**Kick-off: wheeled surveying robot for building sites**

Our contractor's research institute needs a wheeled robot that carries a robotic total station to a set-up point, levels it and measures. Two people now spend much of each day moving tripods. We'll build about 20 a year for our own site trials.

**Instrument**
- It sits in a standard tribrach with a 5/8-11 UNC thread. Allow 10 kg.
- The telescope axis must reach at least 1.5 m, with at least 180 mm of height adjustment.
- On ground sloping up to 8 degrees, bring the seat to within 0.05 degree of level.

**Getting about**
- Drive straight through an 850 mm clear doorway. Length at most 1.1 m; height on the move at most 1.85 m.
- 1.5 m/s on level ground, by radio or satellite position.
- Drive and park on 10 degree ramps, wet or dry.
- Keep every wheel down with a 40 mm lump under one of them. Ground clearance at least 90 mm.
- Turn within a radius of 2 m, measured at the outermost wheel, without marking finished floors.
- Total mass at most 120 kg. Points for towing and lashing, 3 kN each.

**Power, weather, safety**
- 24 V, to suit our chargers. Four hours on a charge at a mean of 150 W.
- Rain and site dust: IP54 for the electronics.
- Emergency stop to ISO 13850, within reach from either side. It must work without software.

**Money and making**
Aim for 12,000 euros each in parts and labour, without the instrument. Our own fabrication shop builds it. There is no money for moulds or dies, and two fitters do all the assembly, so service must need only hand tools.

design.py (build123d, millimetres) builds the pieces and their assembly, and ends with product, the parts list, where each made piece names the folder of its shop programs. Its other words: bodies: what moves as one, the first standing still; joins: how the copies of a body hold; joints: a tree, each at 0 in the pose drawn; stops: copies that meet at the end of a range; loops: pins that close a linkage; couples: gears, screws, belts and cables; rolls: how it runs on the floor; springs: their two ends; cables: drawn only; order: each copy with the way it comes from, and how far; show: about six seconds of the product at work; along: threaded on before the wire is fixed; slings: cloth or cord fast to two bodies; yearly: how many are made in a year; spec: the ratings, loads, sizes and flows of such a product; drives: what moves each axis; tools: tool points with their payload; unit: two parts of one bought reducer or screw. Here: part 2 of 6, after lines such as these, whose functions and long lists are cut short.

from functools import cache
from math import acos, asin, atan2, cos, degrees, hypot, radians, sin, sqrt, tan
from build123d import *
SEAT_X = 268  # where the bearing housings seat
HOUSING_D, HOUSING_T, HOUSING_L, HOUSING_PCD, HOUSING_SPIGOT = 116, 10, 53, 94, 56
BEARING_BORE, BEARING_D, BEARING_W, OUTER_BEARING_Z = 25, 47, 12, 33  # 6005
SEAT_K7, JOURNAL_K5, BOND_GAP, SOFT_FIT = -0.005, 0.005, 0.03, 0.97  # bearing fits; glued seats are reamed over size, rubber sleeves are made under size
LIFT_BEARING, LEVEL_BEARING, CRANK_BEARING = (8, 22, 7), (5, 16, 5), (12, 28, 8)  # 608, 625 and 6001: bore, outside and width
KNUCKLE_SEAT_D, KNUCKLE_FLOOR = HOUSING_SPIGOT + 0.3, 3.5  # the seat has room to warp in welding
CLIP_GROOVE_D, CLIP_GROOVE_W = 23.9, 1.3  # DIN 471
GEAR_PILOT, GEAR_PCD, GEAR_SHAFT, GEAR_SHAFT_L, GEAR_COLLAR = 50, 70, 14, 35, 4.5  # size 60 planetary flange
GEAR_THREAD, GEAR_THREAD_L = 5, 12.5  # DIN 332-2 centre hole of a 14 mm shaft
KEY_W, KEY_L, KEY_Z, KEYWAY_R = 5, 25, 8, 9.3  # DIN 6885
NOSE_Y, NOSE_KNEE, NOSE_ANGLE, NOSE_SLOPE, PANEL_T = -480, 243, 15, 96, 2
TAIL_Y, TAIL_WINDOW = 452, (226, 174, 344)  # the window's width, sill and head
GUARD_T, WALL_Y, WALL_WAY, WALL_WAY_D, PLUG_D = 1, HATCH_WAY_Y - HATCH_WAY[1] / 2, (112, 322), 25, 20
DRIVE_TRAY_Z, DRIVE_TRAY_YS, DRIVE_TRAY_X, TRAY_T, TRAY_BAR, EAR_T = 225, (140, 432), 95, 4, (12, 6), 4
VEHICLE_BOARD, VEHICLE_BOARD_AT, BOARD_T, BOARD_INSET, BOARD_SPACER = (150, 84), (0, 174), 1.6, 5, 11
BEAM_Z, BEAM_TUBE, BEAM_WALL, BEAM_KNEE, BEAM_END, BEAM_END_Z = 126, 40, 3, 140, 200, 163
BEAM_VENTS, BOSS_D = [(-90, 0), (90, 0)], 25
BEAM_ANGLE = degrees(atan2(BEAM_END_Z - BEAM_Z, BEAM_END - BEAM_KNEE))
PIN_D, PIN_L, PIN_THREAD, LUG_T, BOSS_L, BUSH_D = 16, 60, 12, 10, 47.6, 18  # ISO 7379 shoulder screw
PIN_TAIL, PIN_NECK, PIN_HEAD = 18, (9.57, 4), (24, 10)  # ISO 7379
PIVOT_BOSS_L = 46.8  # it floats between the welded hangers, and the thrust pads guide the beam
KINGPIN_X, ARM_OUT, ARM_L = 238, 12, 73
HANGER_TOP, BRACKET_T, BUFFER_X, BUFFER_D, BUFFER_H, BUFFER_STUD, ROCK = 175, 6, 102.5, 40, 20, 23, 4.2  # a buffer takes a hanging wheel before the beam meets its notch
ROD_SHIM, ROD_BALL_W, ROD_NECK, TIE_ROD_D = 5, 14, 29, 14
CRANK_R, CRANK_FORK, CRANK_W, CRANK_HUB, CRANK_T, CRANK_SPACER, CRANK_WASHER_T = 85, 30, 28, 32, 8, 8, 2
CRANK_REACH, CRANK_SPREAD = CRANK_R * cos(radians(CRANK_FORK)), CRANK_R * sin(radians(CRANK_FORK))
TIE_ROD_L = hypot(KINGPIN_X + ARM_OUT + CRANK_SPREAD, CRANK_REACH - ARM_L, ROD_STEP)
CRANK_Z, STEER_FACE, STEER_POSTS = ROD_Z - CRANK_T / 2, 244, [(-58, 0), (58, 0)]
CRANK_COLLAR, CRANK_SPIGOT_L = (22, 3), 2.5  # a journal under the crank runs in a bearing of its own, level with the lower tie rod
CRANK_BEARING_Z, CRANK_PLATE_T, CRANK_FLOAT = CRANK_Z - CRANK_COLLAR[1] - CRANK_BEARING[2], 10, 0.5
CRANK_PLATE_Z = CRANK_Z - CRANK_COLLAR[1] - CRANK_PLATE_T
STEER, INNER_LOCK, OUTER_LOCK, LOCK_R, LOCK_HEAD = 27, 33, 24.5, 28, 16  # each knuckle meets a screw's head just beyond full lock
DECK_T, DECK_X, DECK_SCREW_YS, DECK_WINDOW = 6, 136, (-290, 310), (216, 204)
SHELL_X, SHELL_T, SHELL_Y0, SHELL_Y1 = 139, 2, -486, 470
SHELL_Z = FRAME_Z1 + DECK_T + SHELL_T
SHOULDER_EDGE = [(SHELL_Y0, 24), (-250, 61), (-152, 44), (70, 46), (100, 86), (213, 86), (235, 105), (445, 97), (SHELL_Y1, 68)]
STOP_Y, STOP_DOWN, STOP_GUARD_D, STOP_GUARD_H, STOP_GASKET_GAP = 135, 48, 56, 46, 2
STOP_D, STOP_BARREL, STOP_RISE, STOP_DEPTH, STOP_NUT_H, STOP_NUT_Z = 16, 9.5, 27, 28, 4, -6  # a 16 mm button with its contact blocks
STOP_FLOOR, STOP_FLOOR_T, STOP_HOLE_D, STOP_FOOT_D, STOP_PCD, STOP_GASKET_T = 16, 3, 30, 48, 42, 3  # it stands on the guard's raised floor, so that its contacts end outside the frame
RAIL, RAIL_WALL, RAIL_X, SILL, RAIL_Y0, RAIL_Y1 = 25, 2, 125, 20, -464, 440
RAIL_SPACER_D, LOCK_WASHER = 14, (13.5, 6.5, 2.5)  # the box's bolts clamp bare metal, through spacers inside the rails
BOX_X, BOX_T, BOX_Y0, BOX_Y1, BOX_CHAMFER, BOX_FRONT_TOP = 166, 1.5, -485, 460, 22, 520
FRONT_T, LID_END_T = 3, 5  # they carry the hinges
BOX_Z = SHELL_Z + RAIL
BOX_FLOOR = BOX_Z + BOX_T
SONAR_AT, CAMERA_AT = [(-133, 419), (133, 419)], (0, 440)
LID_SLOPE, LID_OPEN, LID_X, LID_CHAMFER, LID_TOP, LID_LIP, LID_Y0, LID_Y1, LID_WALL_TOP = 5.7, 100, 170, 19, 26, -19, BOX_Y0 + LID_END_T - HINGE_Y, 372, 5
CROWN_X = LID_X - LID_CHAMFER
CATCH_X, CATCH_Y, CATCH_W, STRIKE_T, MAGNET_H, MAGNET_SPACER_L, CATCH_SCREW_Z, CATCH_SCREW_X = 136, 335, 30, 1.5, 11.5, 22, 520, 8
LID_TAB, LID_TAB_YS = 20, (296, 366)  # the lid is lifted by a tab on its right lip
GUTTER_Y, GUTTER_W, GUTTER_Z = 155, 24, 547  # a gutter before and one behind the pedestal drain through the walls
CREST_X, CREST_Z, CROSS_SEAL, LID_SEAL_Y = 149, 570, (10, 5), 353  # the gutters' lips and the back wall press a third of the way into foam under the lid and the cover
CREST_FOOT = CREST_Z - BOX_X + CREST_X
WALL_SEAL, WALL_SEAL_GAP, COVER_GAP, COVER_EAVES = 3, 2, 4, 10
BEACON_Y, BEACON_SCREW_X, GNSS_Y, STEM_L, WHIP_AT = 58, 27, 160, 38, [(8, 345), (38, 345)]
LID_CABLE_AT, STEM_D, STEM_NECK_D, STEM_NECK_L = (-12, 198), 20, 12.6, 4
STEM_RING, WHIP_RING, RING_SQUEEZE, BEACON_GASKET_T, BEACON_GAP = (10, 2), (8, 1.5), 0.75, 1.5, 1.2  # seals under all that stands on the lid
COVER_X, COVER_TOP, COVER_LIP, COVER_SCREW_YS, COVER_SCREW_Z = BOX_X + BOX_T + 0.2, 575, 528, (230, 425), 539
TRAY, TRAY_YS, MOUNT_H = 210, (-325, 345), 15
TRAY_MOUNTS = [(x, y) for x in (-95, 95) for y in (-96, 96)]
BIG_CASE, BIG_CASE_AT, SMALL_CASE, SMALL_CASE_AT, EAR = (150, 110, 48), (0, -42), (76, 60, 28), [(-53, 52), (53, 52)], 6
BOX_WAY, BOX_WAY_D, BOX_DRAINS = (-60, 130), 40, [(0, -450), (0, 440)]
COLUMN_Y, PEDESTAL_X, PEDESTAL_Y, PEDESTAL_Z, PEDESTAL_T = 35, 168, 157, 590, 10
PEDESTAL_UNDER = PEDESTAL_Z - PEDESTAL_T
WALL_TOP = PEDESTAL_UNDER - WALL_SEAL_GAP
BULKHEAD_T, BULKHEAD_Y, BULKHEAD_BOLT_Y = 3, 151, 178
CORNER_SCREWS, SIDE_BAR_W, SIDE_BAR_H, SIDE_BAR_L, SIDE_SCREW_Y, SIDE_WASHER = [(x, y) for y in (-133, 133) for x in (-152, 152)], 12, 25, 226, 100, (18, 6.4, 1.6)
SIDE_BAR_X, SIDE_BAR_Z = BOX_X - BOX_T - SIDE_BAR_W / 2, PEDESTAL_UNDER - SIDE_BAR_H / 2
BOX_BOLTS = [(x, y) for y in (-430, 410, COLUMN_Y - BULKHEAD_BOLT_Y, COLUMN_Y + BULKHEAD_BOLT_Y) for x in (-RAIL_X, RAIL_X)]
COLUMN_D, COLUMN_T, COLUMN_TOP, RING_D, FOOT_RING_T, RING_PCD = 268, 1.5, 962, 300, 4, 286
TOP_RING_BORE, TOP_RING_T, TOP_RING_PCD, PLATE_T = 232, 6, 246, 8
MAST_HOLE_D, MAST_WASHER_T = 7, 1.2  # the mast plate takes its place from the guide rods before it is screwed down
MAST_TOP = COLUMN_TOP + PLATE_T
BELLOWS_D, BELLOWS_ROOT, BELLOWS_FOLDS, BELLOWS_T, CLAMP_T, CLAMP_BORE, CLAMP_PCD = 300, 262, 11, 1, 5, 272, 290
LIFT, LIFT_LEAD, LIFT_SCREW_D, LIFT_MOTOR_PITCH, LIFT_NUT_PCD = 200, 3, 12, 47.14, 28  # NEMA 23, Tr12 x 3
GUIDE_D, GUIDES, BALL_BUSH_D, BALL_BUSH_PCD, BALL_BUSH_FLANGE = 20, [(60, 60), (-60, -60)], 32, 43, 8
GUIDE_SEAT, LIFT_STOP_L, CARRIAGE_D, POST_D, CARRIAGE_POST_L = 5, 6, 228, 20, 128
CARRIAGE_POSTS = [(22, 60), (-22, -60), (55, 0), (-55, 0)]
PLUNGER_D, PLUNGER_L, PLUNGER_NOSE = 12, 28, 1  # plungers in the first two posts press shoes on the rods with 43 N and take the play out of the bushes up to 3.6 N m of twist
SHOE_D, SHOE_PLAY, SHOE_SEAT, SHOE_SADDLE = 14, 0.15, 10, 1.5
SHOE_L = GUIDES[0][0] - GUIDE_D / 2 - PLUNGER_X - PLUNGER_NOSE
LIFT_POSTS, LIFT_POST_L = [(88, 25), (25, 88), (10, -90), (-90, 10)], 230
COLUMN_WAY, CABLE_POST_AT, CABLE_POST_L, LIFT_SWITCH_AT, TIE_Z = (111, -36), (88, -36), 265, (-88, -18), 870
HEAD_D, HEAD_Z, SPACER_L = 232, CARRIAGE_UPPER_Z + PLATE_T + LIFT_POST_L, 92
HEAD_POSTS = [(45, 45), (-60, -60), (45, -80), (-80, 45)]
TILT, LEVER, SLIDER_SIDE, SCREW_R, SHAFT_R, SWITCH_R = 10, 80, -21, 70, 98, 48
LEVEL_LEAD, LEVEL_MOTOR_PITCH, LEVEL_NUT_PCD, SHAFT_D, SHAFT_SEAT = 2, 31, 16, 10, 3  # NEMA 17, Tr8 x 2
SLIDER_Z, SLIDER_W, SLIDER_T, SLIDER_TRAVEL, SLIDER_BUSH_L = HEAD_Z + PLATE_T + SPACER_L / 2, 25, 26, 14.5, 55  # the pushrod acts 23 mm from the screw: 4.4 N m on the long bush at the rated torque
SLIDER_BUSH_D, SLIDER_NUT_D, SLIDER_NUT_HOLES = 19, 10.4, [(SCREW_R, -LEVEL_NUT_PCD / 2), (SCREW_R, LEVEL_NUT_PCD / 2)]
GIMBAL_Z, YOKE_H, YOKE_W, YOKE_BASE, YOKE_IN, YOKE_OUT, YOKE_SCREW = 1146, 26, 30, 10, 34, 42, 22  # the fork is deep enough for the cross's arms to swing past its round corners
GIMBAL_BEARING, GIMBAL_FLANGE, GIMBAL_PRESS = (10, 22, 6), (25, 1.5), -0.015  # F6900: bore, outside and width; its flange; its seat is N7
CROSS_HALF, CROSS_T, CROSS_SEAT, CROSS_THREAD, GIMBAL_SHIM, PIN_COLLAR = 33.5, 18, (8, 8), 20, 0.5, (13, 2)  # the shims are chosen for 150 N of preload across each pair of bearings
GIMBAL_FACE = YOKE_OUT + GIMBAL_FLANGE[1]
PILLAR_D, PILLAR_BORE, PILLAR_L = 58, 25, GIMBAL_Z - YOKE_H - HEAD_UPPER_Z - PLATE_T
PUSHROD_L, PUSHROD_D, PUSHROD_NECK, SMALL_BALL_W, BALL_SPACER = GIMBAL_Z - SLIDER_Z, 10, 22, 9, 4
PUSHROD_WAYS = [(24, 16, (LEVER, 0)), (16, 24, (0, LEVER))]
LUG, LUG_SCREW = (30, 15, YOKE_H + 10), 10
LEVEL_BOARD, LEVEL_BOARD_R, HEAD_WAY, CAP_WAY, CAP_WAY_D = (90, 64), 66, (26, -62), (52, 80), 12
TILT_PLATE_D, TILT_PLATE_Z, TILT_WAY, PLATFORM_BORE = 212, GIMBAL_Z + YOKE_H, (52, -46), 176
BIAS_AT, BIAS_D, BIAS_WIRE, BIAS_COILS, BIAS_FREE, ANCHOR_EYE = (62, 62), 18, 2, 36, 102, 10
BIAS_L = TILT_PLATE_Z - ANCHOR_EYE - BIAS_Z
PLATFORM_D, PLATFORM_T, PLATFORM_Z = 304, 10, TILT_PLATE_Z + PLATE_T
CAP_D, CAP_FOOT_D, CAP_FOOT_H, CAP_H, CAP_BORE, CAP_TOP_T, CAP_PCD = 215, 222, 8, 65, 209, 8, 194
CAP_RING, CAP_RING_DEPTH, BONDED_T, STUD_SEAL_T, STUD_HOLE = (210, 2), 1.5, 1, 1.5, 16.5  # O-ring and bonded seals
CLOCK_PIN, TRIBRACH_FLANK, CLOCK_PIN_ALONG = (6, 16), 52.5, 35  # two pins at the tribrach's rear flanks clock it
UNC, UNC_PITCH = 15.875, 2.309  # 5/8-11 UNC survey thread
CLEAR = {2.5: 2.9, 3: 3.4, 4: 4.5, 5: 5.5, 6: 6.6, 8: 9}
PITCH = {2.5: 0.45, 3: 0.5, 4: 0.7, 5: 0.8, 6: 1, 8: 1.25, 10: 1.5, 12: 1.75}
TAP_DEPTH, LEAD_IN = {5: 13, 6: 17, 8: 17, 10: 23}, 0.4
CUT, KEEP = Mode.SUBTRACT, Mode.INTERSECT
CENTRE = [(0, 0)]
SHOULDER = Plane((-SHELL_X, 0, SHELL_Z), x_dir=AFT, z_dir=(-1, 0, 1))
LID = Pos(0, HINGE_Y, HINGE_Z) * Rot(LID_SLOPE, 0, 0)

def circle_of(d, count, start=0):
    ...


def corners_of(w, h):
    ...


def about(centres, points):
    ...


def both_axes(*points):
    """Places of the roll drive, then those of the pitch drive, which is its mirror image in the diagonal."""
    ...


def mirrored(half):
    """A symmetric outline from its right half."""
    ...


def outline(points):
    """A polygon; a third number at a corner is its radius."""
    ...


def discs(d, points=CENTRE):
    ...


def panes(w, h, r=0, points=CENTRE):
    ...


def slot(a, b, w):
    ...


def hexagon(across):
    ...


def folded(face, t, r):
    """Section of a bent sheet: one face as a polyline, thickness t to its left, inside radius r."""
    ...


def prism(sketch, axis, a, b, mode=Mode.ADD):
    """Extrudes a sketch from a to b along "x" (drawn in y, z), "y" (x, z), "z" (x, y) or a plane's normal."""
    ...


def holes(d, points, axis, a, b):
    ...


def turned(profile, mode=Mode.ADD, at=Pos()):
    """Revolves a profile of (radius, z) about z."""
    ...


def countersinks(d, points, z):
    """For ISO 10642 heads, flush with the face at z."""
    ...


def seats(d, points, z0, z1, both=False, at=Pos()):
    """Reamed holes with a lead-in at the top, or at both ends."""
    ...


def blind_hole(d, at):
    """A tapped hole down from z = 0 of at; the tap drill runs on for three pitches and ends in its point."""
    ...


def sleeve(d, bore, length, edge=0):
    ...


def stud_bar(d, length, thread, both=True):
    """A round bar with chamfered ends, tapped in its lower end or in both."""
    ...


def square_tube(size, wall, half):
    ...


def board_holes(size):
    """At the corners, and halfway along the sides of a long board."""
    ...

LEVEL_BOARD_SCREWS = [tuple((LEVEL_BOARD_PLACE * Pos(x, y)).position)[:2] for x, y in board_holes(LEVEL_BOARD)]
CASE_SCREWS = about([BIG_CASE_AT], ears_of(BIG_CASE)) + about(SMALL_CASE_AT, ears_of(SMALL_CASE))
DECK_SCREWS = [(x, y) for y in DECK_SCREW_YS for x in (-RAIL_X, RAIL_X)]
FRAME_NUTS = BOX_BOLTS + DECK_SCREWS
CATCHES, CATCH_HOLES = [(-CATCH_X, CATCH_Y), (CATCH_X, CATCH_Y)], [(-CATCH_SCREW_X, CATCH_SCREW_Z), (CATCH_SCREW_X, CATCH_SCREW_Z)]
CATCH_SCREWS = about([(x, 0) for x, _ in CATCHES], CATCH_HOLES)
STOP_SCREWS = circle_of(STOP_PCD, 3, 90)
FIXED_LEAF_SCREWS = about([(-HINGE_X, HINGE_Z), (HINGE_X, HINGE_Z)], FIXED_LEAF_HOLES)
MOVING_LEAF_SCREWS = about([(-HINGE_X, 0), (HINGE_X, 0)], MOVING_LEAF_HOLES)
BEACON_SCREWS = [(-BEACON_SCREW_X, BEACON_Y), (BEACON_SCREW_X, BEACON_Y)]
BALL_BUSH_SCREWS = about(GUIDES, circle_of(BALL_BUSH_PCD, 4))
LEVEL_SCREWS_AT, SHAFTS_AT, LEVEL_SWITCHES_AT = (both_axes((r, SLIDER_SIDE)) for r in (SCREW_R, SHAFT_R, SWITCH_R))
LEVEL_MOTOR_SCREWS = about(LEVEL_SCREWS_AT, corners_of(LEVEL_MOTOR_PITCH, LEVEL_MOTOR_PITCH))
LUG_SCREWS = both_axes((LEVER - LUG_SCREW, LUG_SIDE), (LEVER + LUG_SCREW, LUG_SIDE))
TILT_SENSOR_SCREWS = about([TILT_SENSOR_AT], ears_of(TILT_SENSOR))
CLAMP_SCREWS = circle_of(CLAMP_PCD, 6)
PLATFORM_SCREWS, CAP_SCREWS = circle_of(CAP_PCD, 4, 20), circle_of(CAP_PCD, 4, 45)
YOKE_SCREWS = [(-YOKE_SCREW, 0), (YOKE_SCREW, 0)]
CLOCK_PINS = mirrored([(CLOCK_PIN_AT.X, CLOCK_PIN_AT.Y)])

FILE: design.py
def make_motor_plate():
    rim, seat, pilot = HOUSING_D / 2, HOUSING_SPIGOT / 2, GEAR_PILOT / 2
    with BuildPart() as part:
        turned([(pilot + 0.5, 0), (rim - 0.5, 0), (rim, 0.5), (rim, HOUSING_T - 0.5), (rim - 0.5, HOUSING_T), (seat + 0.5, HOUSING_T), (seat, HOUSING_T - 0.5), (seat, 5), (pilot, 5), (pilot, 0.5)])
        holes(CLEAR[8], circle_of(HOUSING_PCD, 4), "z", 0, HOUSING_T)
        holes(CLEAR[5], circle_of(GEAR_PCD, 4, 45), "z", 0, HOUSING_T)
        countersinks(5, circle_of(GEAR_PCD, 4, 45), HOUSING_T)
    return part.part


# ---------------------------------------------------------------- Front beam and steering

def make_beam_tube():
    lean = BEAM_TUBE * tan(radians(BEAM_ANGLE / 2))
    with BuildPart() as part:
        add(square_tube(BEAM_TUBE, BEAM_WALL, BEAM_KNEE + BEAM_TUBE))
        prism(outline(mirrored([(BEAM_KNEE + lean, -BEAM_TUBE), (BEAM_KNEE - lean, BEAM_TUBE)])), "y", -BEAM_TUBE, BEAM_TUBE, KEEP)
        holes(BOSS_D, CENTRE, "y", -BEAM_TUBE, BEAM_TUBE)
        holes(POST_D + 0.2, STEER_POSTS, "z", -BEAM_TUBE, BEAM_TUBE)
        holes(4, BEAM_VENTS, "z", -BEAM_TUBE, 0)  # vent and drain
    return part.part


RISER_L = hypot(BEAM_END - BEAM_KNEE, BEAM_END_Z - BEAM_Z)


def make_beam_riser():
    inner, outer = (BEAM_TUBE * tan(radians(a)) for a in (BEAM_ANGLE / 2, BEAM_ANGLE))
    with BuildPart() as part:
        add(square_tube(BEAM_TUBE, BEAM_WALL, RISER_L + BEAM_TUBE))
        prism(outline([(-inner, -BEAM_TUBE), (RISER_L - outer, -BEAM_TUBE), (RISER_L + outer, BEAM_TUBE), (inner, BEAM_TUBE)]), "y", -BEAM_TUBE, BEAM_TUBE, KEEP)
    return part.part


def make_kingpin_block():
    root = BEAM_END - KINGPIN_X
    with BuildPart() as part:
        prism(outline([(root, -20), (18, -20, 19), (18, 20, 19), (root, 20)]), "z", -BOSS_L / 2, BOSS_L / 2)
        seats(BUSH_D, CENTRE, -BOSS_L / 2, BOSS_L / 2, both=True)
        blind_hole(10, Pos(-LOCK_R, 0, -BOSS_L / 2) * Rot(180, 0, 0))  # steering stop
    return part.part


def make_pivot_boss():
    with BuildPart() as part:
        add(sleeve(BOSS_D - 0.1, BUSH_D, PIVOT_BOSS_L, 0.3))
        seats(BUSH_D, CENTRE, 0, PIVOT_BOSS_L, both=True)
    return part.part


def make_knuckle_plate():
    rim, seat = HOUSING_D / 2, KNUCKLE_SEAT_D / 2
    with BuildPart() as part:
        turned([(0, 0), (rim - 0.5, 0), (rim, 0.5), (rim, HOUSING_T - 0.5), (rim - 0.5, HOUSING_T), (seat + 0.5, HOUSING_T), (seat, HOUSING_T - 0.5), (seat, KNUCKLE_FLOOR), (0, KNUCKLE_FLOOR)])  # blind: it shuts the hub's back
        holes(8, circle_of(HOUSING_PCD, 4), "z", 0, HOUSING_T)
    return part.part


LUG_ROOT = SEAT_X - HOUSING_T - KINGPIN_X


def make_steering_arm():
    tip = -ARM_L - 13
    with BuildPart() as part:
        prism(outline([(LUG_ROOT, 34), (-18, 18, 16), (-18, -16, 20), (0, tip, 11), (ARM_OUT + 13, tip, 11), (ARM_OUT + 13, -62, 8), (LUG_ROOT, -54, 8)]), "z", 0, LUG_T)
        seats(PIN_D, CENTRE, 0, LUG_T)
        holes(10, [(ARM_OUT, -ARM_L)], "z", 0, LUG_T)
    return part.part


def make_knuckle_lug():
    """The flanks of its notch are the steering's stops."""
    head = degrees(asin(LOCK_HEAD / 2 / LOCK_R))
    inner, outer = 180 - INNER_LOCK - head, 180 + OUTER_LOCK + head
    notch = [(*circle_of(2 * r, 1, angle)[0], round_off) for r, angle, round_off in ((33, inner, 2), (17, inner, 2), (19, (inner + outer) / 2, 16), (17, outer, 2), (33, outer, 2))]
    with BuildPart() as part:
        prism(outline([(LUG_ROOT, 34), *notch, (LUG_ROOT, -34)]), "z", 0, LUG_T)
        holes(PIN_THREAD, CENTRE, "z", 0, LUG_T)
    return part.part


def make_steering_post():
    return stud_bar(POST_D, CRANK_PLATE_Z - BEAM_Z + BEAM_TUBE / 2, 8, both=False)


def make_steering_plate():
    with BuildPart() as part:
        prism(panes(146, 72, 12), "z", 0, BRACKET_T)
        holes(GEAR_PILOT + 0.4, CENTRE, "z", 0, BRACKET_T)
        holes(CLEAR[5], circle_of(GEAR_PCD, 4, 45), "z", 0, BRACKET_T)
        holes(CLEAR[8], STEER_POSTS, "z", 0, BRACKET_T)
    return part.part


CRANK_H, CRANK_HOLES = STEER_FACE - GEAR_COLLAR - CRANK_Z, [(CRANK_REACH, -CRANK_SPREAD), (CRANK_REACH, CRANK_SPREAD)]


def make_steering_crank():
    with BuildSketch() as fork:
        for pin in CRANK_HOLES:
            add(slot((0, 0), pin, CRANK_W))
        Circle(CRANK_HUB / 2)
        fillet([fork.vertices().sort_by_distance(corner)[0] for corner in ((CRANK_W, 0, 0), (0, -CRANK_HUB / 2, 0), (0, CRANK_HUB / 2, 0))], 12)
    with BuildPart() as part:
        prism(fork.sketch, "z", 0, CRANK_T)
        prism(discs(CRANK_HUB), "z", CRANK_T, CRANK_H)
        seats(GEAR_SHAFT, CENTRE, 0, CRANK_H)
        prism(panes(KEYWAY_R, KEY_W, 0, [(KEYWAY_R / 2, 0)]), "z", 0, CRANK_H, CUT)
        holes(10, CRANK_HOLES, "z", 0, CRANK_T)
    return part.part


def make_crank_journal():
    """Its spigot centres it in the crank's bore; one screw draws bearing, journal and crank onto the gear's shaft."""
    spigot, collar, journal, seat = GEAR_SHAFT / 2 - 0.01, CRANK_COLLAR[0] / 2, (CRANK_BEARING[0] + JOURNAL_K5) / 2, -CRANK_COLLAR[1]
    tip = seat - CRANK_BEARING[2] + 0.3
    with BuildPart() as part:
        turned([(0, tip), (journal - LEAD_IN, tip), (journal, tip + LEAD_IN), (journal, seat), (journal + 2, seat), (journal + 2, seat + 1), (collar, seat + 1), (collar, 0),
                (spigot, 0), (spigot, CRANK_SPIGOT_L - LEAD_IN), (spigot - LEAD_IN, CRANK_SPIGOT_L), (0, CRANK_SPIGOT_L)])
        holes(CLEAR[GEAR_THREAD], CENTRE, "z", tip, CRANK_SPIGOT_L)
    return part.part


def make_crank_bearing_plate():
    """It takes its place from the bearing before its screws are tightened; the outer ring is free to slide in it."""
    (_, d, wide), thick, end = CRANK_BEARING, CRANK_PLATE_T, STEER_POSTS[1][0] + POST_D / 2 + 1
    with BuildPart() as part:
        prism(outline([(end, -10, 9), (end, 10, 9), (0, d / 2 + 9, 40), (-end, 10, 9), (-end, -10, 9), (0, -d / 2 - 9, 40)]), "z", 0, thick)
        seats(d, CENTRE, thick - wide - CRANK_FLOAT, thick)
        holes(d - 3, CENTRE, "z", 0, thick)
        holes(CLEAR[8], STEER_POSTS, "z", 0, thick)
    return part.part


def make_tie_rod():
    return stud_bar(TIE_ROD_D, TIE_ROD_L - 2 * ROD_NECK, 10)


# ---------------------------------------------------------------- Deck, shell, rails and box

def make_deck():
    with BuildPart() as part:
        prism(outline(mirrored([(DECK_X, NOSE_Y + 6, 6), (DECK_X, TAIL_Y, 6)])), "z", 0, DECK_T)
        prism(panes(*DECK_WINDOW, 20, [(0, y) for y in (-350, -124, 102, 328)]), "z", 0, DECK_T, CUT)
        holes(CLEAR[6], FRAME_NUTS, "z", 0, DECK_T)
        countersinks(6, DECK_SCREWS, DECK_T)
    return part.part


def make_chassis_shell():
    reach = 80
    with BuildPart() as part:
        prism(folded(mirrored([(SHELL_X + reach, SHELL_Z - reach), (SHELL_X, SHELL_Z)]), SHELL_T, SHELL_T), "y", SHELL_Y0, SHELL_Y1)
        prism(outline([SHOULDER_EDGE[0], *[(*p, 8) for p in SHOULDER_EDGE[1:-1]], SHOULDER_EDGE[-1], (SHELL_Y1, 2 * reach), (SHELL_Y0, 2 * reach)]), SHOULDER, -3, 1, CUT)
        holes(STOP_HOLE_D, [(STOP_Y, STOP_DOWN)], SHOULDER, -3, 1)
        holes(CLEAR[3], about([(STOP_Y, STOP_DOWN)], STOP_SCREWS), SHOULDER, -3, 1)
        split(bisect_by=Plane.YZ, keep=Keep.BOTTOM)
        mirror(about=Plane.YZ)
        prism(outline(mirrored([(78, SHELL_Y0), (66, SHELL_Y0 + 12)])), "z", SHELL_Z - SHELL_T, SHELL_Z, CUT)
        holes(CLEAR[6], BOX_BOLTS, "z", SHELL_Z - SHELL_T, SHELL_Z)
        holes(BOX_WAY_D, [BOX_WAY], "z", SHELL_Z - SHELL_T, SHELL_Z)
    return part.part


def make_stop_guard():
    """Two cheeks on a hollow foot; rain leaves its floor between them."""
    rim, foot, hollow, hole, under = STOP_GUARD_D / 2, STOP_FOOT_D / 2, STOP_HOLE_D / 2, STOP_D / 2 + 0.2, STOP_FLOOR - STOP_FLOOR_T
    with BuildPart() as part:
        turned([(hollow + 2.5, 0), (foot, 0), (foot, STOP_GASKET_GAP), (rim, STOP_GASKET_GAP), (rim, STOP_GUARD_H), (rim - 2.5, STOP_GUARD_H), (rim - 2.5, STOP_FLOOR),
                (hole, STOP_FLOOR), (hole, under), (hollow, under), (hollow, 2.5), (hollow + 2.5, 2.5)])
        prism(outline(mirrored([(14, STOP_FLOOR, 8), (21, STOP_GUARD_H + 2)])), "y", -30, 30, CUT)
        prism(outline(mirrored([(30, 0), (30, 10), (13, STOP_GUARD_H + 1)])), "x", -30, 30, KEEP)
        holes(2.3, STOP_SCREWS, "z", 0, 10)  # for tapping screws
    return part.part


def make_box_rail():
    with BuildPart() as part:
        prism(panes(RAIL, RAIL, 1), "y", RAIL_Y0, RAIL_Y1)
        prism(panes(RAIL - 2 * RAIL_WALL, RAIL - 2 * RAIL_WALL), "y", RAIL_Y0, RAIL_Y1, CUT)
        holes(CLEAR[6], [(0, y) for _, y in BOX_BOLTS[::2]], "z", -RAIL, 0)
        holes(RAIL_SPACER_D + 0.2, [(0, y) for _, y in BOX_BOLTS[::2]], "z", 0, RAIL)
    return part.part


def make_box_sill():
    half = BOX_X - BOX_CHAMFER - 1
    with BuildPart() as part:
        prism(panes(SILL, SILL, 1), "x", -half, half)
        prism(panes(SILL - 2 * RAIL_WALL, SILL - 2 * RAIL_WALL), "x", -half, half, CUT)
    return part.part


def box_section(top, radius=()):
    return [(-BOX_X, top), *mirrored([(-BOX_X, BOX_Z + BOX_CHAMFER, *radius), (BOX_CHAMFER - BOX_X, BOX_Z, *radius)]), (BOX_X, top)]


def make_box_body():
    front, fore, aft = (LID * Pos(0, 0, LID_WALL_TOP)).position, COLUMN_Y - GUTTER_Y, COLUMN_Y + GUTTER_Y
    level = CREST_FOOT - 0.5
    under_lid = [(front.Y, front.Z), (front.Y + (level - front.Z) / tan(radians(LID_SLOPE)), level), (fore - GUTTER_W, level)]
    with BuildPart() as part:
        prism(folded(box_section(WALL_TOP), BOX_T, BOX_T), "y", BOX_Y0 + FRONT_T, BOX_Y1 - BOX_T)
        for top, shoulder in ((under_lid, fore), ([(BOX_Y1, CREST_FOOT), (aft + GUTTER_W, CREST_FOOT)], aft)):  # the walls' tops, each with a gutter's notch
            prism(outline([*top, (top[-1][0], GUTTER_Z, 2 * BOX_T), (shoulder, GUTTER_Z, 2 * BOX_T), (shoulder, WALL_TOP), (top[0][0], WALL_TOP)]), "x", -BOX_X, BOX_X, CUT)
        holes(CLEAR[6], [(COLUMN_Y + k * SIDE_SCREW_Y, SIDE_BAR_Z) for k in (-1, 1)], "x", -BOX_X, BOX_X)
        holes(5.4, [(y, COVER_SCREW_Z) for y in COVER_SCREW_YS], "x", -BOX_X, BOX_X)  # M4 clinch nuts
        holes(CLEAR[6], BOX_BOLTS, "z", BOX_Z, BOX_FLOOR)
        holes(CLEAR[4], about([(0, y) for y in TRAY_YS], TRAY_MOUNTS), "z", BOX_Z, BOX_FLOOR)
        holes(BOX_WAY_D, [BOX_WAY], "z", BOX_Z, BOX_FLOOR)
        holes(5, BOX_DRAINS, "z", BOX_Z, BOX_FLOOR)
    return part.part


def make_box_front():
    through = ("y", BOX_Y0, BOX_Y0 + FRONT_T)
    with BuildPart() as part:
        prism(outline(box_section(BOX_FRONT_TOP, (2 * BOX_T,))), *through)
        holes(18.3, SONAR_AT, *through)
        holes(16.3, [CAMERA_AT], *through)
        holes(5.4, FIXED_LEAF_SCREWS, *through)  # M4 clinch nuts
    return part.part


def make_box_back():
    with BuildPart() as part:
        prism(outline([*box_section(CREST_FOOT, (2 * BOX_T,)), *mirrored([(CREST_X, CREST_Z)])]), "y", BOX_Y1 - BOX_T, BOX_Y1)
    return part.part


def make_gutter():
    """Its tall side shuts the box under the pedestal's edge; its lip meets the seal of the lid or the cover."""
    lip = -GUTTER_Y - GUTTER_W
    with BuildPart() as part:
        prism(folded([(lip, CREST_Z), (lip, GUTTER_Z), (-GUTTER_Y, GUTTER_Z), (-GUTTER_Y, WALL_TOP)], BOX_T, BOX_T), "x", -BOX_X, BOX_X)
        for side in (-1, 1):
            prism(outline([(side * CREST_X, CREST_Z), (side * BOX_X, CREST_FOOT), (side * BOX_X, CREST_Z)]), "y", lip, lip + BOX_T, CUT)
    return part.part


def hood(half, top, lip):
    return folded(mirrored([(half, lip), (half, top - half + CROWN_X), (CROWN_X, top)]), BOX_T, BOX_T)


def make_lid():
    through = ("z", LID_TOP - BOX_T, LID_TOP)
    with BuildPart() as part:
        prism(hood(LID_X, LID_TOP, LID_LIP), "y", LID_Y0, LID_Y1)
        prism(folded([(LID_X - BOX_T, LID_LIP), (LID_X - BOX_T, LID_LIP - 4), (LID_X + LID_TAB, LID_LIP - 4)], BOX_T, BOX_T), "y", *LID_TAB_YS)
        holes(CLEAR[4], BEACON_SCREWS, *through)
        holes(12, [(0, BEACON_Y), LID_CABLE_AT], *through)
        holes(CLEAR[8], [(0, GNSS_Y)], *through)
        holes(6.5, WHIP_AT, *through)  # SMA
    return part.part


def make_lid_end():
    with BuildPart() as part:
        prism(outline(mirrored([(LID_X - 1, LID_TOP - LID_CHAMFER + 1), (CROWN_X, LID_TOP, 2 * BOX_T)])), "y", LID_Y0 - LID_END_T, LID_Y0)
        holes(CLEAR[4], MOVING_LEAF_SCREWS, "y", LID_Y0 - LID_END_T, LID_Y0)
    return part.part


def make_rear_cover():
    with BuildPart() as part:
        prism(hood(COVER_X, COVER_TOP, COVER_LIP), "y", COLUMN_Y + PEDESTAL_Y + COVER_GAP, BOX_Y1 + COVER_EAVES)
        prism(panes(2 * (GUTTER_W - BOX_T), 2 * (CREST_FOOT - 2 - COVER_LIP), 2, [(COLUMN_Y + GUTTER_Y, COVER_LIP)]), "x", -COVER_X, COVER_X, CUT)  # the gutter's outlets
        holes(5, [(y, COVER_SCREW_Z) for y in COVER_SCREW_YS], "x", -COVER_X, COVER_X)
    return part.part


def make_antenna_stem():
    r, neck = STEM_D / 2, STEM_NECK_D / 2
    with BuildPart() as part:
        turned([(0, 0), (r - 0.5, 0), (r, 0.5), (r, STEM_L - 0.5), (r - 0.5, STEM_L), (neck, STEM_L), (neck, STEM_L + STEM_NECK_L), (UNC / 2, STEM_L + STEM_NECK_L + UNC / 2 - neck),
                (UNC / 2, STEM_L + 14.5), (6.4, STEM_L + 16), (0, STEM_L + 16)])  # 5/8-11 UNC
        blind_hole(8, Rot(180, 0, 0))
        holes(STEM_RING[0] + 2 * STEM_RING[1], CENTRE, "z", 0, RING_SQUEEZE * STEM_RING[1])  # O-ring
    return part.part


def make_electronics_tray():
    with BuildPart() as part:
        prism(panes(TRAY, TRAY, 4), "z", 0, TRAY_T)
        holes(CLEAR[4], TRAY_MOUNTS, "z", 0, TRAY_T)
        holes(4, CASE_SCREWS, "z", 0, TRAY_T)
        for size, places in ((BIG_CASE, [BIG_CASE_AT]), (SMALL_CASE, SMALL_CASE_AT)):
            prism(panes(size[0] - 20, size[1] - 22, 8, places), "z", 0, TRAY_T, CUT)  # air reaches the cases from below
    return part.part


def make_bulkhead():
    under, foot, wide = PEDESTAL_UNDER - BULKHEAD_T, 138, BOX_X - BOX_T - 0.5
    with BuildPart() as part:
        prism(folded([(-BULKHEAD_BOLT_Y - 14, BOX_FLOOR), (-BULKHEAD_Y, BOX_FLOOR), (-BULKHEAD_Y, under), (-SIDE_BAR_L / 2 - 4, under)], BULKHEAD_T, 4), "x", -wide, wide)
        prism(outline(mirrored([(foot, BOX_FLOOR), (foot, BOX_FLOOR + 16), (wide, BOX_FLOOR + 16 + wide - foot), (wide, PEDESTAL_UNDER)])), "y", -2 * BULKHEAD_Y, 0, KEEP)
        prism(panes(236, 112, 24, [(0, 474)]), "y", -BULKHEAD_Y - BULKHEAD_T, -BULKHEAD_Y, CUT)
        holes(CLEAR[6], [(x, -BULKHEAD_BOLT_Y) for x in (-RAIL_X, RAIL_X)], "z", BOX_FLOOR, BOX_FLOOR + BULKHEAD_T)
        holes(8.7, CORNER_SCREWS[:2], "z", under, PEDESTAL_UNDER)  # M6 clinch nuts
        holes(3, CATCH_SCREWS, "y", -BULKHEAD_Y - BULKHEAD_T, -BULKHEAD_Y)
    return part.part


BULKHEAD_FACE, MAGNET_FOOT = COLUMN_Y - BULKHEAD_Y - BULKHEAD_T, LID_TOP - BOX_T - STRIKE_T - MAGNET_H
CATCH_TOP = MAGNET_FOOT - MAGNET_SPACER_L


def make_catch_bracket():
    """Its arm passes under the gutter."""
    tip = (LID * Pos(0, CATCH_Y - 8, CATCH_TOP)).position
    knee = tip.Z + (BULKHEAD_FACE - tip.Y) * tan(radians(LID_SLOPE))
    with BuildPart() as part:
        prism(folded([(BULKHEAD_FACE, CATCH_SCREW_Z - 10), (BULKHEAD_FACE, knee), (tip.Y, tip.Z)], BULKHEAD_T, 4), "x", -CATCH_W / 2, CATCH_W / 2)
        holes(CLEAR[3], [(0, CATCH_Y)], Plane(LID), CATCH_TOP - BULKHEAD_T, CATCH_TOP)
        for x, z in CATCH_HOLES:
            prism(slot((x, z - 2), (x, z + 2), CLEAR[3]), "y", BULKHEAD_FACE - BULKHEAD_T, BULKHEAD_FACE, CUT)  # the magnet's height is set here
    return part.part


def make_side_bar():
    with BuildPart() as part:
        Box(SIDE_BAR_W, SIDE_BAR_L, SIDE_BAR_H)
        holes(6, [(-SIDE_SCREW_Y, 0), (SIDE_SCREW_Y, 0)], "x", -SIDE_BAR_W, SIDE_BAR_W)
        holes(5, CENTRE, "z", -SIDE_BAR_H, SIDE_BAR_H)
    return part.part


# ---------------------------------------------------------------- Column and lift

def make_pedestal_plate():
    through = ("z", 0, PEDESTAL_T)
    with BuildPart() as part:
        prism(panes(2 * PEDESTAL_X, 2 * PEDESTAL_Y, 4), *through)
        holes(CLEAR[6], CORNER_SCREWS, *through)
        holes(CLEAR[5], [(-SIDE_BAR_X, 0), (SIDE_BAR_X, 0), *corners_of(LIFT_MOTOR_PITCH, LIFT_MOTOR_PITCH)], *through)
        holes(5, circle_of(RING_PCD, 6), *through)
        holes(38.5, CENTRE, *through)  # NEMA 23 pilot
        holes(CLEAR[8], [*GUIDES, CABLE_POST_AT], *through)
        holes(GUIDE_D, GUIDES, "z", PEDESTAL_T - GUIDE_SEAT, PEDESTAL_T)  # the rods' seats
        holes(8, [LIFT_SWITCH_AT], *through)
        holes(22, [COLUMN_WAY], *through)
        holes(80, [(-60, 60)], *through)
        holes(64, [(44, -72)], *through)
        holes(44, [(12, 100), (-14, -100), (98, 18)], *through)
    return part.part


def make_column_shell():
    with BuildPart() as part:
        add(sleeve(COLUMN_D, COLUMN_D - 2 * COLUMN_T, COLUMN_TOP - PEDESTAL_Z - FOOT_RING_T))
    return part.part


def make_foot_ring():
    with BuildPart() as part:
        add(sleeve(RING_D, COLUMN_D - 12, FOOT_RING_T))
        holes(CLEAR[5], circle_of(RING_PCD, 6), "z", 0, FOOT_RING_T)
    return part.part


def make_top_ring():
    with BuildPart() as part:
        add(sleeve(COLUMN_D - 2 * COLUMN_T - 0.2, TOP_RING_BORE, TOP_RING_T))
        holes(5, circle_of(TOP_RING_PCD, 6), "z", 0, TOP_RING_T)
    return part.part


def make_mast_plate():
    with BuildSketch() as windows:  # posts and steppers pass on both sides of a bridge
        Circle(113)
        Rectangle(RING_D, 40, rotation=45, mode=CUT)
        fillet(windows.vertices(), 8)
    with BuildPart() as part:
        prism(discs(RING_D), "z", 0, PLATE_T)
        prism(windows.sketch, "z", 0, PLATE_T, CUT)
        holes(MAST_HOLE_D, circle_of(TOP_RING_PCD, 6), "z", 0, PLATE_T)
        holes(CLEAR[4], CLAMP_SCREWS, "z", 0, PLATE_T)
        seats(GUIDE_D, GUIDES, 0, PLATE_T)
        seats(LIFT_BEARING[1] + BOND_GAP, CENTRE, 0, PLATE_T)
    return part.part


def make_bellows_clamp():
    with BuildPart() as part:
        add(sleeve(RING_D, CLAMP_BORE, CLAMP_T))
        split(bisect_by=Plane.YZ.offset(0.5))
        holes(4, [(x, y) for x, y in CLAMP_SCREWS if x > 0], "z", 0, CLAMP_T)
    return part.part


def make_guide_rod():
    return stud_bar(GUIDE_D - 0.02, MAST_TOP - PEDESTAL_Z + GUIDE_SEAT, 8, both=False)


def make_carriage_plate():
    through = ("z", 0, PLATE_T)
    with BuildPart() as part:
        prism(discs(CARRIAGE_D), *through)
        holes(BALL_BUSH_D, GUIDES, *through)
        holes(5, BALL_BUSH_SCREWS, *through)
        holes(18.5, CENTRE, *through)
        holes(CLEAR[4], circle_of(LIFT_NUT_PCD, 4, 45), *through)
        holes(CLEAR[8], CARRIAGE_POSTS + LIFT_POSTS, *through)
        prism(outline([(26, -15, 25), (26, -CARRIAGE_D), (CARRIAGE_D, -15)]), *through, CUT)  # the cables' loop hangs here
        prism(outline([(4, 26, 15), (4, CARRIAGE_D), (-CARRIAGE_D, 26)]), *through, CUT)
    return part.part


def make_carriage_post():
    with BuildPart() as part:
        prism(panes(POST_D, POST_D), "z", 0, CARRIAGE_POST_L)
        holes(PLUNGER_D, [(0, CARRIAGE_POST_L / 2)], "x", -POST_D, POST_D)
        turned([(0, 0), (SHOE_D / 2, 0), (SHOE_D / 2, -SHOE_SEAT), (0, -SHOE_SEAT - 0.3 * SHOE_D)], CUT, Pos(POST_D / 2, 0, CARRIAGE_POST_L / 2) * Rot(0, 90, 0))  # the shoe's guide
        blind_hole(8, Rot(180, 0, 0))
        blind_hole(8, Pos(0, 0, CARRIAGE_POST_L))
    return part.part


def make_plunger_shoe():
    """Its saddle slides on the guide rod at 0.4 MPa."""
    with BuildPart() as part:
        prism(discs(SHOE_D - SHOE_PLAY), "z", 0, SHOE_L + SHOE_SADDLE)
        chamfer(part.edges().group_by(Axis.Z)[0], LEAD_IN)
        holes(GUIDE_D, [(0, SHOE_L + GUIDE_D / 2)], "y", -SHOE_D, SHOE_D)
    return part.part


def make_spacer_post():
    return stud_bar(POST_D, SPACER_L, 8)


def make_lift_post():
    return stud_bar(POST_D, LIFT_POST_L, 8)


def make_cable_post():
    return stud_bar(POST_D, CABLE_POST_L, 8, both=False)


# ---------------------------------------------------------------- Levelling head

def make_head_base():
    through = ("z", 0, PLATE_T)
    with BuildPart() as part:
        prism(discs(HEAD_D), *through)
        holes(CLEAR[8], LIFT_POSTS + HEAD_POSTS, *through)
        holes(22.4, LEVEL_SCREWS_AT, *through)  # NEMA 17 pilot
        holes(CLEAR[3], LEVEL_MOTOR_SCREWS, *through)
        holes(CLEAR[5], SHAFTS_AT, *through)
        holes(SHAFT_D, SHAFTS_AT, "z", PLATE_T - SHAFT_SEAT, PLATE_T)
        holes(6, [BIAS_AT], *through)
        holes(24, both_axes(HEAD_WAY, (74, -62)), *through)
        holes(84, [(-6, -6)], *through)
        holes(30, both_axes((-26, -88)), *through)
    return part.part

def make_head_top():
    through = ("z", 0, PLATE_T)
    with BuildPart() as part:
        prism(discs(HEAD_D), *through)
        holes(CLEAR[8], HEAD_POSTS, *through)
        seats(LEVEL_BEARING[1] + BOND_GAP, LEVEL_SCREWS_AT, 0, PLATE_T)
        seats(SHAFT_D, SHAFTS_AT, 0, PLATE_T)
        holes(8, LEVEL_SWITCHES_AT, *through)
        for w, h, at in PUSHROD_WAYS:
            prism(panes(w, h, 4, [at]), *through, CUT)
        holes(BIAS_D + 8, [BIAS_AT], *through)
        holes(CLEAR[6], [(0, -YOKE_SCREW), (0, YOKE_SCREW)], *through)
        holes(3, LEVEL_BOARD_SCREWS, *through)
        holes(24, both_axes(HEAD_WAY, (76, -58)), *through)
        holes(30, both_axes((86, 32), (2, -92)), *through)
    return part.part


def make_guide_shaft():
    return stud_bar(SHAFT_D - 0.02, SHAFT_SEAT + SPACER_L + PLATE_T, 5, both=False)


def make_slider():
    through = ("z", -SLIDER_T / 2, SLIDER_T / 2)
    with BuildPart() as part:
        prism(outline([(SWITCH_R - 6, -SLIDER_W / 2, 3), (SHAFT_R + 13, -SLIDER_W / 2, 10), (SHAFT_R + 13, SLIDER_W / 2, 10), (SWITCH_R - 6, SLIDER_W / 2, 3)]), *through)
        seats(SLIDER_BUSH_D + BOND_GAP, [(SHAFT_R, 0)], *through[1:])
        holes(SLIDER_NUT_D, [(SCREW_R, 0)], *through)
        holes(CLEAR[3], SLIDER_NUT_HOLES, *through)
        holes(6, [(LEVER, 0)], "y", -SLIDER_W, SLIDER_W)
    return part.part


def make_pushrod():
    return stud_bar(PUSHROD_D, PUSHROD_L - 2 * PUSHROD_NECK, 6)


def make_pillar():
    with BuildPart() as part:
        add(sleeve(PILLAR_D, PILLAR_BORE, PILLAR_L, 1))
        holes(CLEAR[6], YOKE_SCREWS, "z", 0, PILLAR_L)
    return part.part


def make_yoke():
    with BuildPart() as part:
        prism(panes(2 * YOKE_OUT, YOKE_W), "z", 0, YOKE_H + YOKE_W / 2)
        prism(panes(2 * YOKE_IN, 2 * YOKE_H, 6, [(0, YOKE_H + YOKE_BASE)]), "y", -YOKE_W, YOKE_W, CUT)
        seats(GIMBAL_BEARING[1] + GIMBAL_PRESS, CENTRE, -YOKE_OUT, YOKE_OUT, both=True, at=Pos(0, 0, YOKE_H) * Rot(0, 90, 0))
        holes(6, YOKE_SCREWS, "z", 0, YOKE_BASE)
    return part.part


def make_gimbal_cross():
    arm, seat, floor = CROSS_T / 2, CROSS_SEAT[0] / 2, CROSS_HALF - CROSS_SEAT[1]
    drill = seat - 0.15
    with BuildPart() as part:
        prism(outline(mirrored([(arm, -CROSS_HALF), (arm, -arm, 8), (CROSS_HALF, -arm), (CROSS_HALF, arm), (arm, arm, 8), (arm, CROSS_HALF)])), "z", -arm, arm)
        for axis in "xy":
            holes(4 - PITCH[4], CENTRE, axis, -CROSS_HALF, CROSS_HALF)
        for turn in range(0, 360, 90):  # reamed seats; under each the drill runs on to its point, and the thread begins
            turned([(0, CROSS_HALF), (seat, CROSS_HALF), (seat, floor), (drill, floor), (drill, floor - 0.5), (2, floor - 0.5 - 0.6 * (drill - 2)), (2, CROSS_HALF - CROSS_THREAD), (0, CROSS_HALF - CROSS_THREAD)], CUT, Rot(0, 0, turn) * Rot(0, 90, 0))
    return part.part


def make_gimbal_pin():
    """Its spigot centres it in the cross, and its collar draws the bearing's inner ring inward."""
    spigot, journal, collar = CROSS_SEAT[0] / 2 - 0.005, (GIMBAL_BEARING[0] + JOURNAL_K5) / 2, PIN_COLLAR[0] / 2
    face, tip = GIMBAL_FACE - CROSS_HALF - GIMBAL_SHIM, 1 - CROSS_SEAT[1]
    with BuildPart() as part:
        turned([(0, tip), (spigot - 0.4, tip), (spigot, tip + 0.4), (spigot, 0), (journal - 0.2, 0), (journal, 0.5), (journal, face), (collar, face), (collar, face + PIN_COLLAR[1]), (0, face + PIN_COLLAR[1])])
        holes(CLEAR[4], CENTRE, "z", tip, face + PIN_COLLAR[1])
    return part.part


def make_pushrod_lug():
    with BuildPart() as part:
        prism(panes(*LUG[:2]), "z", 0, LUG[2])
        holes(6, [(0, YOKE_H)], "y", -LUG[1], LUG[1])
        for x in (-LUG_SCREW, LUG_SCREW):
            blind_hole(5, Pos(x, 0) * Rot(180, 0, 0))
    return part.part


def make_tilt_plate():
    through = ("z", 0, PLATE_T)
    with BuildPart() as part:
        prism(discs(TILT_PLATE_D), *through)
        holes(6, [*PLATFORM_SCREWS, BIAS_AT], *through)
        holes(CLEAR[6], YOKE_SCREWS, *through)
        holes(CLEAR[5], LUG_SCREWS, *through)
        countersinks(5, LUG_SCREWS, PLATE_T)
        holes(4, TILT_SENSOR_SCREWS, *through)
        for w, h, at in PUSHROD_WAYS:
            prism(panes(w, h, 4, [at]), *through, CUT)
        prism(panes(44, 26, 6, [(0, -YOKE_OUT + 4), (0, YOKE_OUT - 4)]), *through, CUT)  # the lower yoke's cheeks come up here at full tilt
        holes(36, [TILT_WAY, (-56, 48), (-54, -40)], *through)
        holes(32, [(-72, 4), (48, 32)], *through)
    return part.part


def make_platform():
    """A ring, screwed onto the tilt plate once the bellows is on."""
    through = ("z", 0, PLATFORM_T)
    with BuildPart() as part:
        add(sleeve(PLATFORM_D, PLATFORM_BORE, PLATFORM_T))
        holes(CLEAR[4], CLAMP_SCREWS, *through)
        holes(CLEAR[6], PLATFORM_SCREWS, *through)
        holes(6, CAP_SCREWS, *through)
    return part.part


def make_bias_spring():
    return sleeve(BIAS_D, BIAS_D - 2 * BIAS_WIRE, BIAS_L)


def make_cap():
    under, rebate = CAP_H - CAP_TOP_T, CAP_RING[0] / 2 + CAP_RING[1] + 0.2
    with BuildPart() as part:
        turned([(CAP_BORE / 2, CAP_RING_DEPTH), (rebate, CAP_RING_DEPTH), (rebate, 0), (CAP_FOOT_D / 2, 0), (CAP_FOOT_D / 2, CAP_FOOT_H - 1), (CAP_FOOT_D / 2 - 1, CAP_FOOT_H), (CAP_D / 2, CAP_FOOT_H),
                (CAP_D / 2, CAP_H - 1.5), (CAP_D / 2 - 1.5, CAP_H), (0, CAP_H), (0, under), (CAP_BORE / 2 - 1, under), (CAP_BORE / 2, under - 1)])
        holes(CLEAR[6], CAP_SCREWS, "z", under, CAP_H)
        holes(STUD_HOLE, CENTRE, "z", under, CAP_H)  # the 5/8-11 UNC bolt turns freely here and draws the tribrach down
        holes(CLOCK_PIN[0], CLOCK_PINS, "z", under, CAP_H)
        holes(CAP_WAY_D, [CAP_WAY], "z", under, CAP_H)
    return part.part


def board(size):
    with BuildPart() as part:
        prism(panes(*size), "z", 0, BOARD_T)
        holes(3.2, board_holes(size), "z", 0, BOARD_T)
    return part.part


def make_vehicle_board():
    return board(VEHICLE_BOARD)


def make_levelling_board():
    return board(LEVEL_BOARD)


# ---------------------------------------------------------------- Bought: fasteners and machine elements

@cache
def make_cap_screw(d, length):
    head, key = {3: (5.5, 2.5), 4: (7, 3), 5: (8.5, 4), 6: (10, 5), 8: (13, 6), 10: (16, 8)}[d]
    with BuildPart() as part:
        turned([(0, -length), (0.4 * d, -length), (d / 2, 0.1 * d - length), (d / 2, 0), (head / 2, 0), (head / 2, 0.9 * d), (head / 2 - 0.1 * d, d), (0, d)])
        prism(hexagon(key), "z", d / 2, d, CUT)
    return part.part


@cache
def make_button_screw(d, length):
    head, key = {2.5: (4.7, 1.5), 3: (5.7, 2), 4: (7.6, 2.5), 5: (9.5, 3), 6: (10.5, 4), 8: (14, 5), 10: (17.5, 6)}[d]
    with BuildPart() as part:
        turned([(0, -length), (0.4 * d, -length), (d / 2, 0.1 * d - length), (d / 2, 0), (head / 2, 0), (head / 2, 0.08 * d), (0.45 * head, 0.22 * d), (0.26 * head, 0.55 * d), (0, 0.55 * d)])
        prism(hexagon(key), "z", 0.2 * d, d, CUT)
    return part.part


@cache
def make_countersunk_screw(d, length):
    with BuildPart() as part:
        turned([(0, -length), (0.4 * d, -length), (d / 2, 0.1 * d - length), (d / 2, -0.62 * d), (1.12 * d, 0), (0, 0)])
        prism(hexagon(0.6 * d), "z", -0.4 * d, 0, CUT)
    return part.part


def make_tapping_screw():
    with BuildPart() as part:
        turned([(0, -9.5), (0.3, -9.5), (1.45, -7.2), (1.45, 0), (2.75, 0), (2.75, 1.4), (1.8, 2.4), (0, 2.4)])
        for size in ((3, 0.7), (0.7, 3)):
            prism(panes(*size), "z", 1, 2.4, CUT)
    return part.part


def make_shoulder_screw():
    thread, neck, shoulder, head, top = PIN_THREAD / 2, PIN_NECK[0] / 2, PIN_D / 2 - 0.02, PIN_HEAD[0] / 2, PIN_L + PIN_HEAD[1]
    with BuildPart() as part:
        turned([(0, -PIN_TAIL), (thread - 0.6, -PIN_TAIL), (thread, 0.6 - PIN_TAIL), (thread, -PIN_NECK[1]), (neck, -PIN_NECK[1]), (neck, 0), (shoulder, 0), (shoulder, PIN_L),
                (head, PIN_L), (head, top - 0.6), (head - 0.6, top), (0, top)])
        prism(hexagon(8), "z", top - 6.6, top, CUT)
    return part.part


def make_nut(d, across, high):
    with BuildPart() as part:
        prism(hexagon(across), "z", 0, high)
        holes(d, CENTRE, "z", 0, high)
    return part.part


def make_clinch_nut(d, shank, body, high):
    with BuildPart() as part:
        turned([(d / 2, -0.9), (shank / 2, -0.9), (shank / 2, 0), (body / 2, 0), (body / 2, high), (d / 2, high)])
    return part.part


def make_instrument_stud():
    with BuildPart() as part:
        prism(hexagon(23.8), "z", 0, 10)
        turned([(0, 0), (UNC / 2, 0), (UNC / 2, -18), (UNC / 2 - 1, -19), (0, -19)])
    return part.part


def make_flanged_bush(bore, length, flange):
    with BuildPart() as part:
        turned([(bore / 2 + 0.02, 1), (flange / 2, 1), (flange / 2, 0), (bore / 2 + 1.02, 0), (bore / 2 + 1.02, 1.8 - length), (bore / 2 + 0.6, 1 - length), (bore / 2 + 0.02, 1 - length)])
    return part.part


def make_circlip():
    with BuildPart() as part:
        prism(discs(30.5, [(-0.7, 0)]), "z", 0, 1.2)
        prism(panes(6, 11, 2, [(14, 0)]), "z", 0, 1.2)
        holes(CLIP_GROOVE_D, CENTRE, "z", 0, 1.2)
        holes(2, [(14.6, -3.2), (14.6, 3.2)], "z", 0, 1.2)
        prism(panes(10, 1.5, 0, [(14, 0)]), "z", 0, 1.2, CUT)
    return part.part


def make_inner_ring(d, bore, width):
    with BuildPart() as part:
        prism(discs(d), "z", 0, width)
        seats(bore, CENTRE, 0, width, both=True)
    return part.part


def make_shaft_seal():
    with BuildPart() as part:
        turned([(BEARING_D / 2 + 0.15, 0), (BEARING_D / 2 + 0.15, 7), (17, 7), (14.7, 3), (14.7, 2), (17, 1.5), (18.5, 5.5), (22, 5.5), (22, 0)])
    return part.part


def make_hole_plug():
    grip = PLUG_D / SOFT_FIT / 2
    with BuildPart() as part:
        turned([(0, 2), (12, 2), (13, 0), (grip, 0), (grip, -6), (grip - 1, -7), (7, -7), (7, 0), (0, 0)])
    return part.part


def make_key():
    with BuildPart() as part:
        prism(slot((0, KEY_Z + KEY_W / 2), (0, KEY_Z + KEY_L - KEY_W / 2), KEY_W), "x", GEAR_SHAFT / 2 - 3, GEAR_SHAFT / 2 + 2)
    return part.part


def make_rod_end(d, head, width, ball, reach):
    """Bore along z, stud along x."""
    with BuildPart() as part:
        prism(discs(head), "z", -width / 2, width / 2)
        fillet(part.edges().filter_by(GeomType.CIRCLE), 0.15 * width)
        prism(discs(d), "x", ball / 2 + 1, reach)
        Sphere(ball / 2 + 0.03, mode=CUT)
    return part.part


def make_rod_ball(d, width, ball):
    with BuildPart() as part:
        Sphere(ball / 2)
        Box(ball + 1, ball + 1, width, mode=KEEP)
        holes(d, CENTRE, "z", -width, width)
    return part.part


def make_rod_spacer(bore, foot, top, high):
    with BuildPart() as part:
        turned([(bore / 2 + 0.05, 0), (foot / 2, 0), (foot / 2, 1), (top / 2, high - 1), (top / 2, high), (bore / 2 + 0.05, high)])
    return part.part


def make_flanged_ring():
    (_, d, wide), (flange, thick) = GIMBAL_BEARING, GIMBAL_FLANGE
    with BuildPart() as part:
        turned([(6.95, thick), (flange / 2, thick), (flange / 2, 0), (d / 2, 0), (d / 2, thick - wide + 0.3), (d / 2 - 0.3, thick - wide), (6.95, thick - wide)])
    return part.part


def make_spring_anchor():
    with BuildPart() as part:
        turned([(0, -7.5), (2.4, -7.5), (3, -6.9), (3, ANCHOR_EYE + 3), (0, ANCHOR_EYE + 3)])
        prism(hexagon(10), "z", 0, 4)
        holes(3, [(0, ANCHOR_EYE)], "x", -3, 3)
    return part.part


def make_plunger_body():
    with BuildPart() as part:
        prism(discs(PLUNGER_D), "z", -PLUNGER_L, 0)
        chamfer(part.edges().filter_by(GeomType.CIRCLE), 1.2)
        holes(6.1, CENTRE, "z", -12, 0)
        prism(hexagon(4), "z", -PLUNGER_L, 4 - PLUNGER_L, CUT)
    return part.part


def make_plunger_pin():
    """As fitted, pushed in by 3 mm of its stroke of 4."""
    with BuildPart() as part:
        turned([(0, -12), (3, -12), (3, PLUNGER_NOSE, 2.5), (0, PLUNGER_NOSE)])
    return part.part


def make_clock_pin():
    with BuildPart() as part:
        prism(discs(CLOCK_PIN[0]), "z", 0, CLOCK_PIN[1])
        chamfer(part.edges().filter_by(GeomType.CIRCLE), 0.6)
    return part.part


def make_o_ring(bore, cord):
    with BuildPart() as part:
        Torus((bore + cord) / 2, cord / 2)
    return part.part


def make_tray_stud():
    with BuildPart() as part:
        turned([(0, -6), (2, -6), (2, 0), (2.75, 0), (2.75, 5), (4.25, 5), (4.25, 7.4), (0, 7.4)])
        prism(panes(1.2, 10), "z", 6.2, 7.4, CUT)
    return part.part
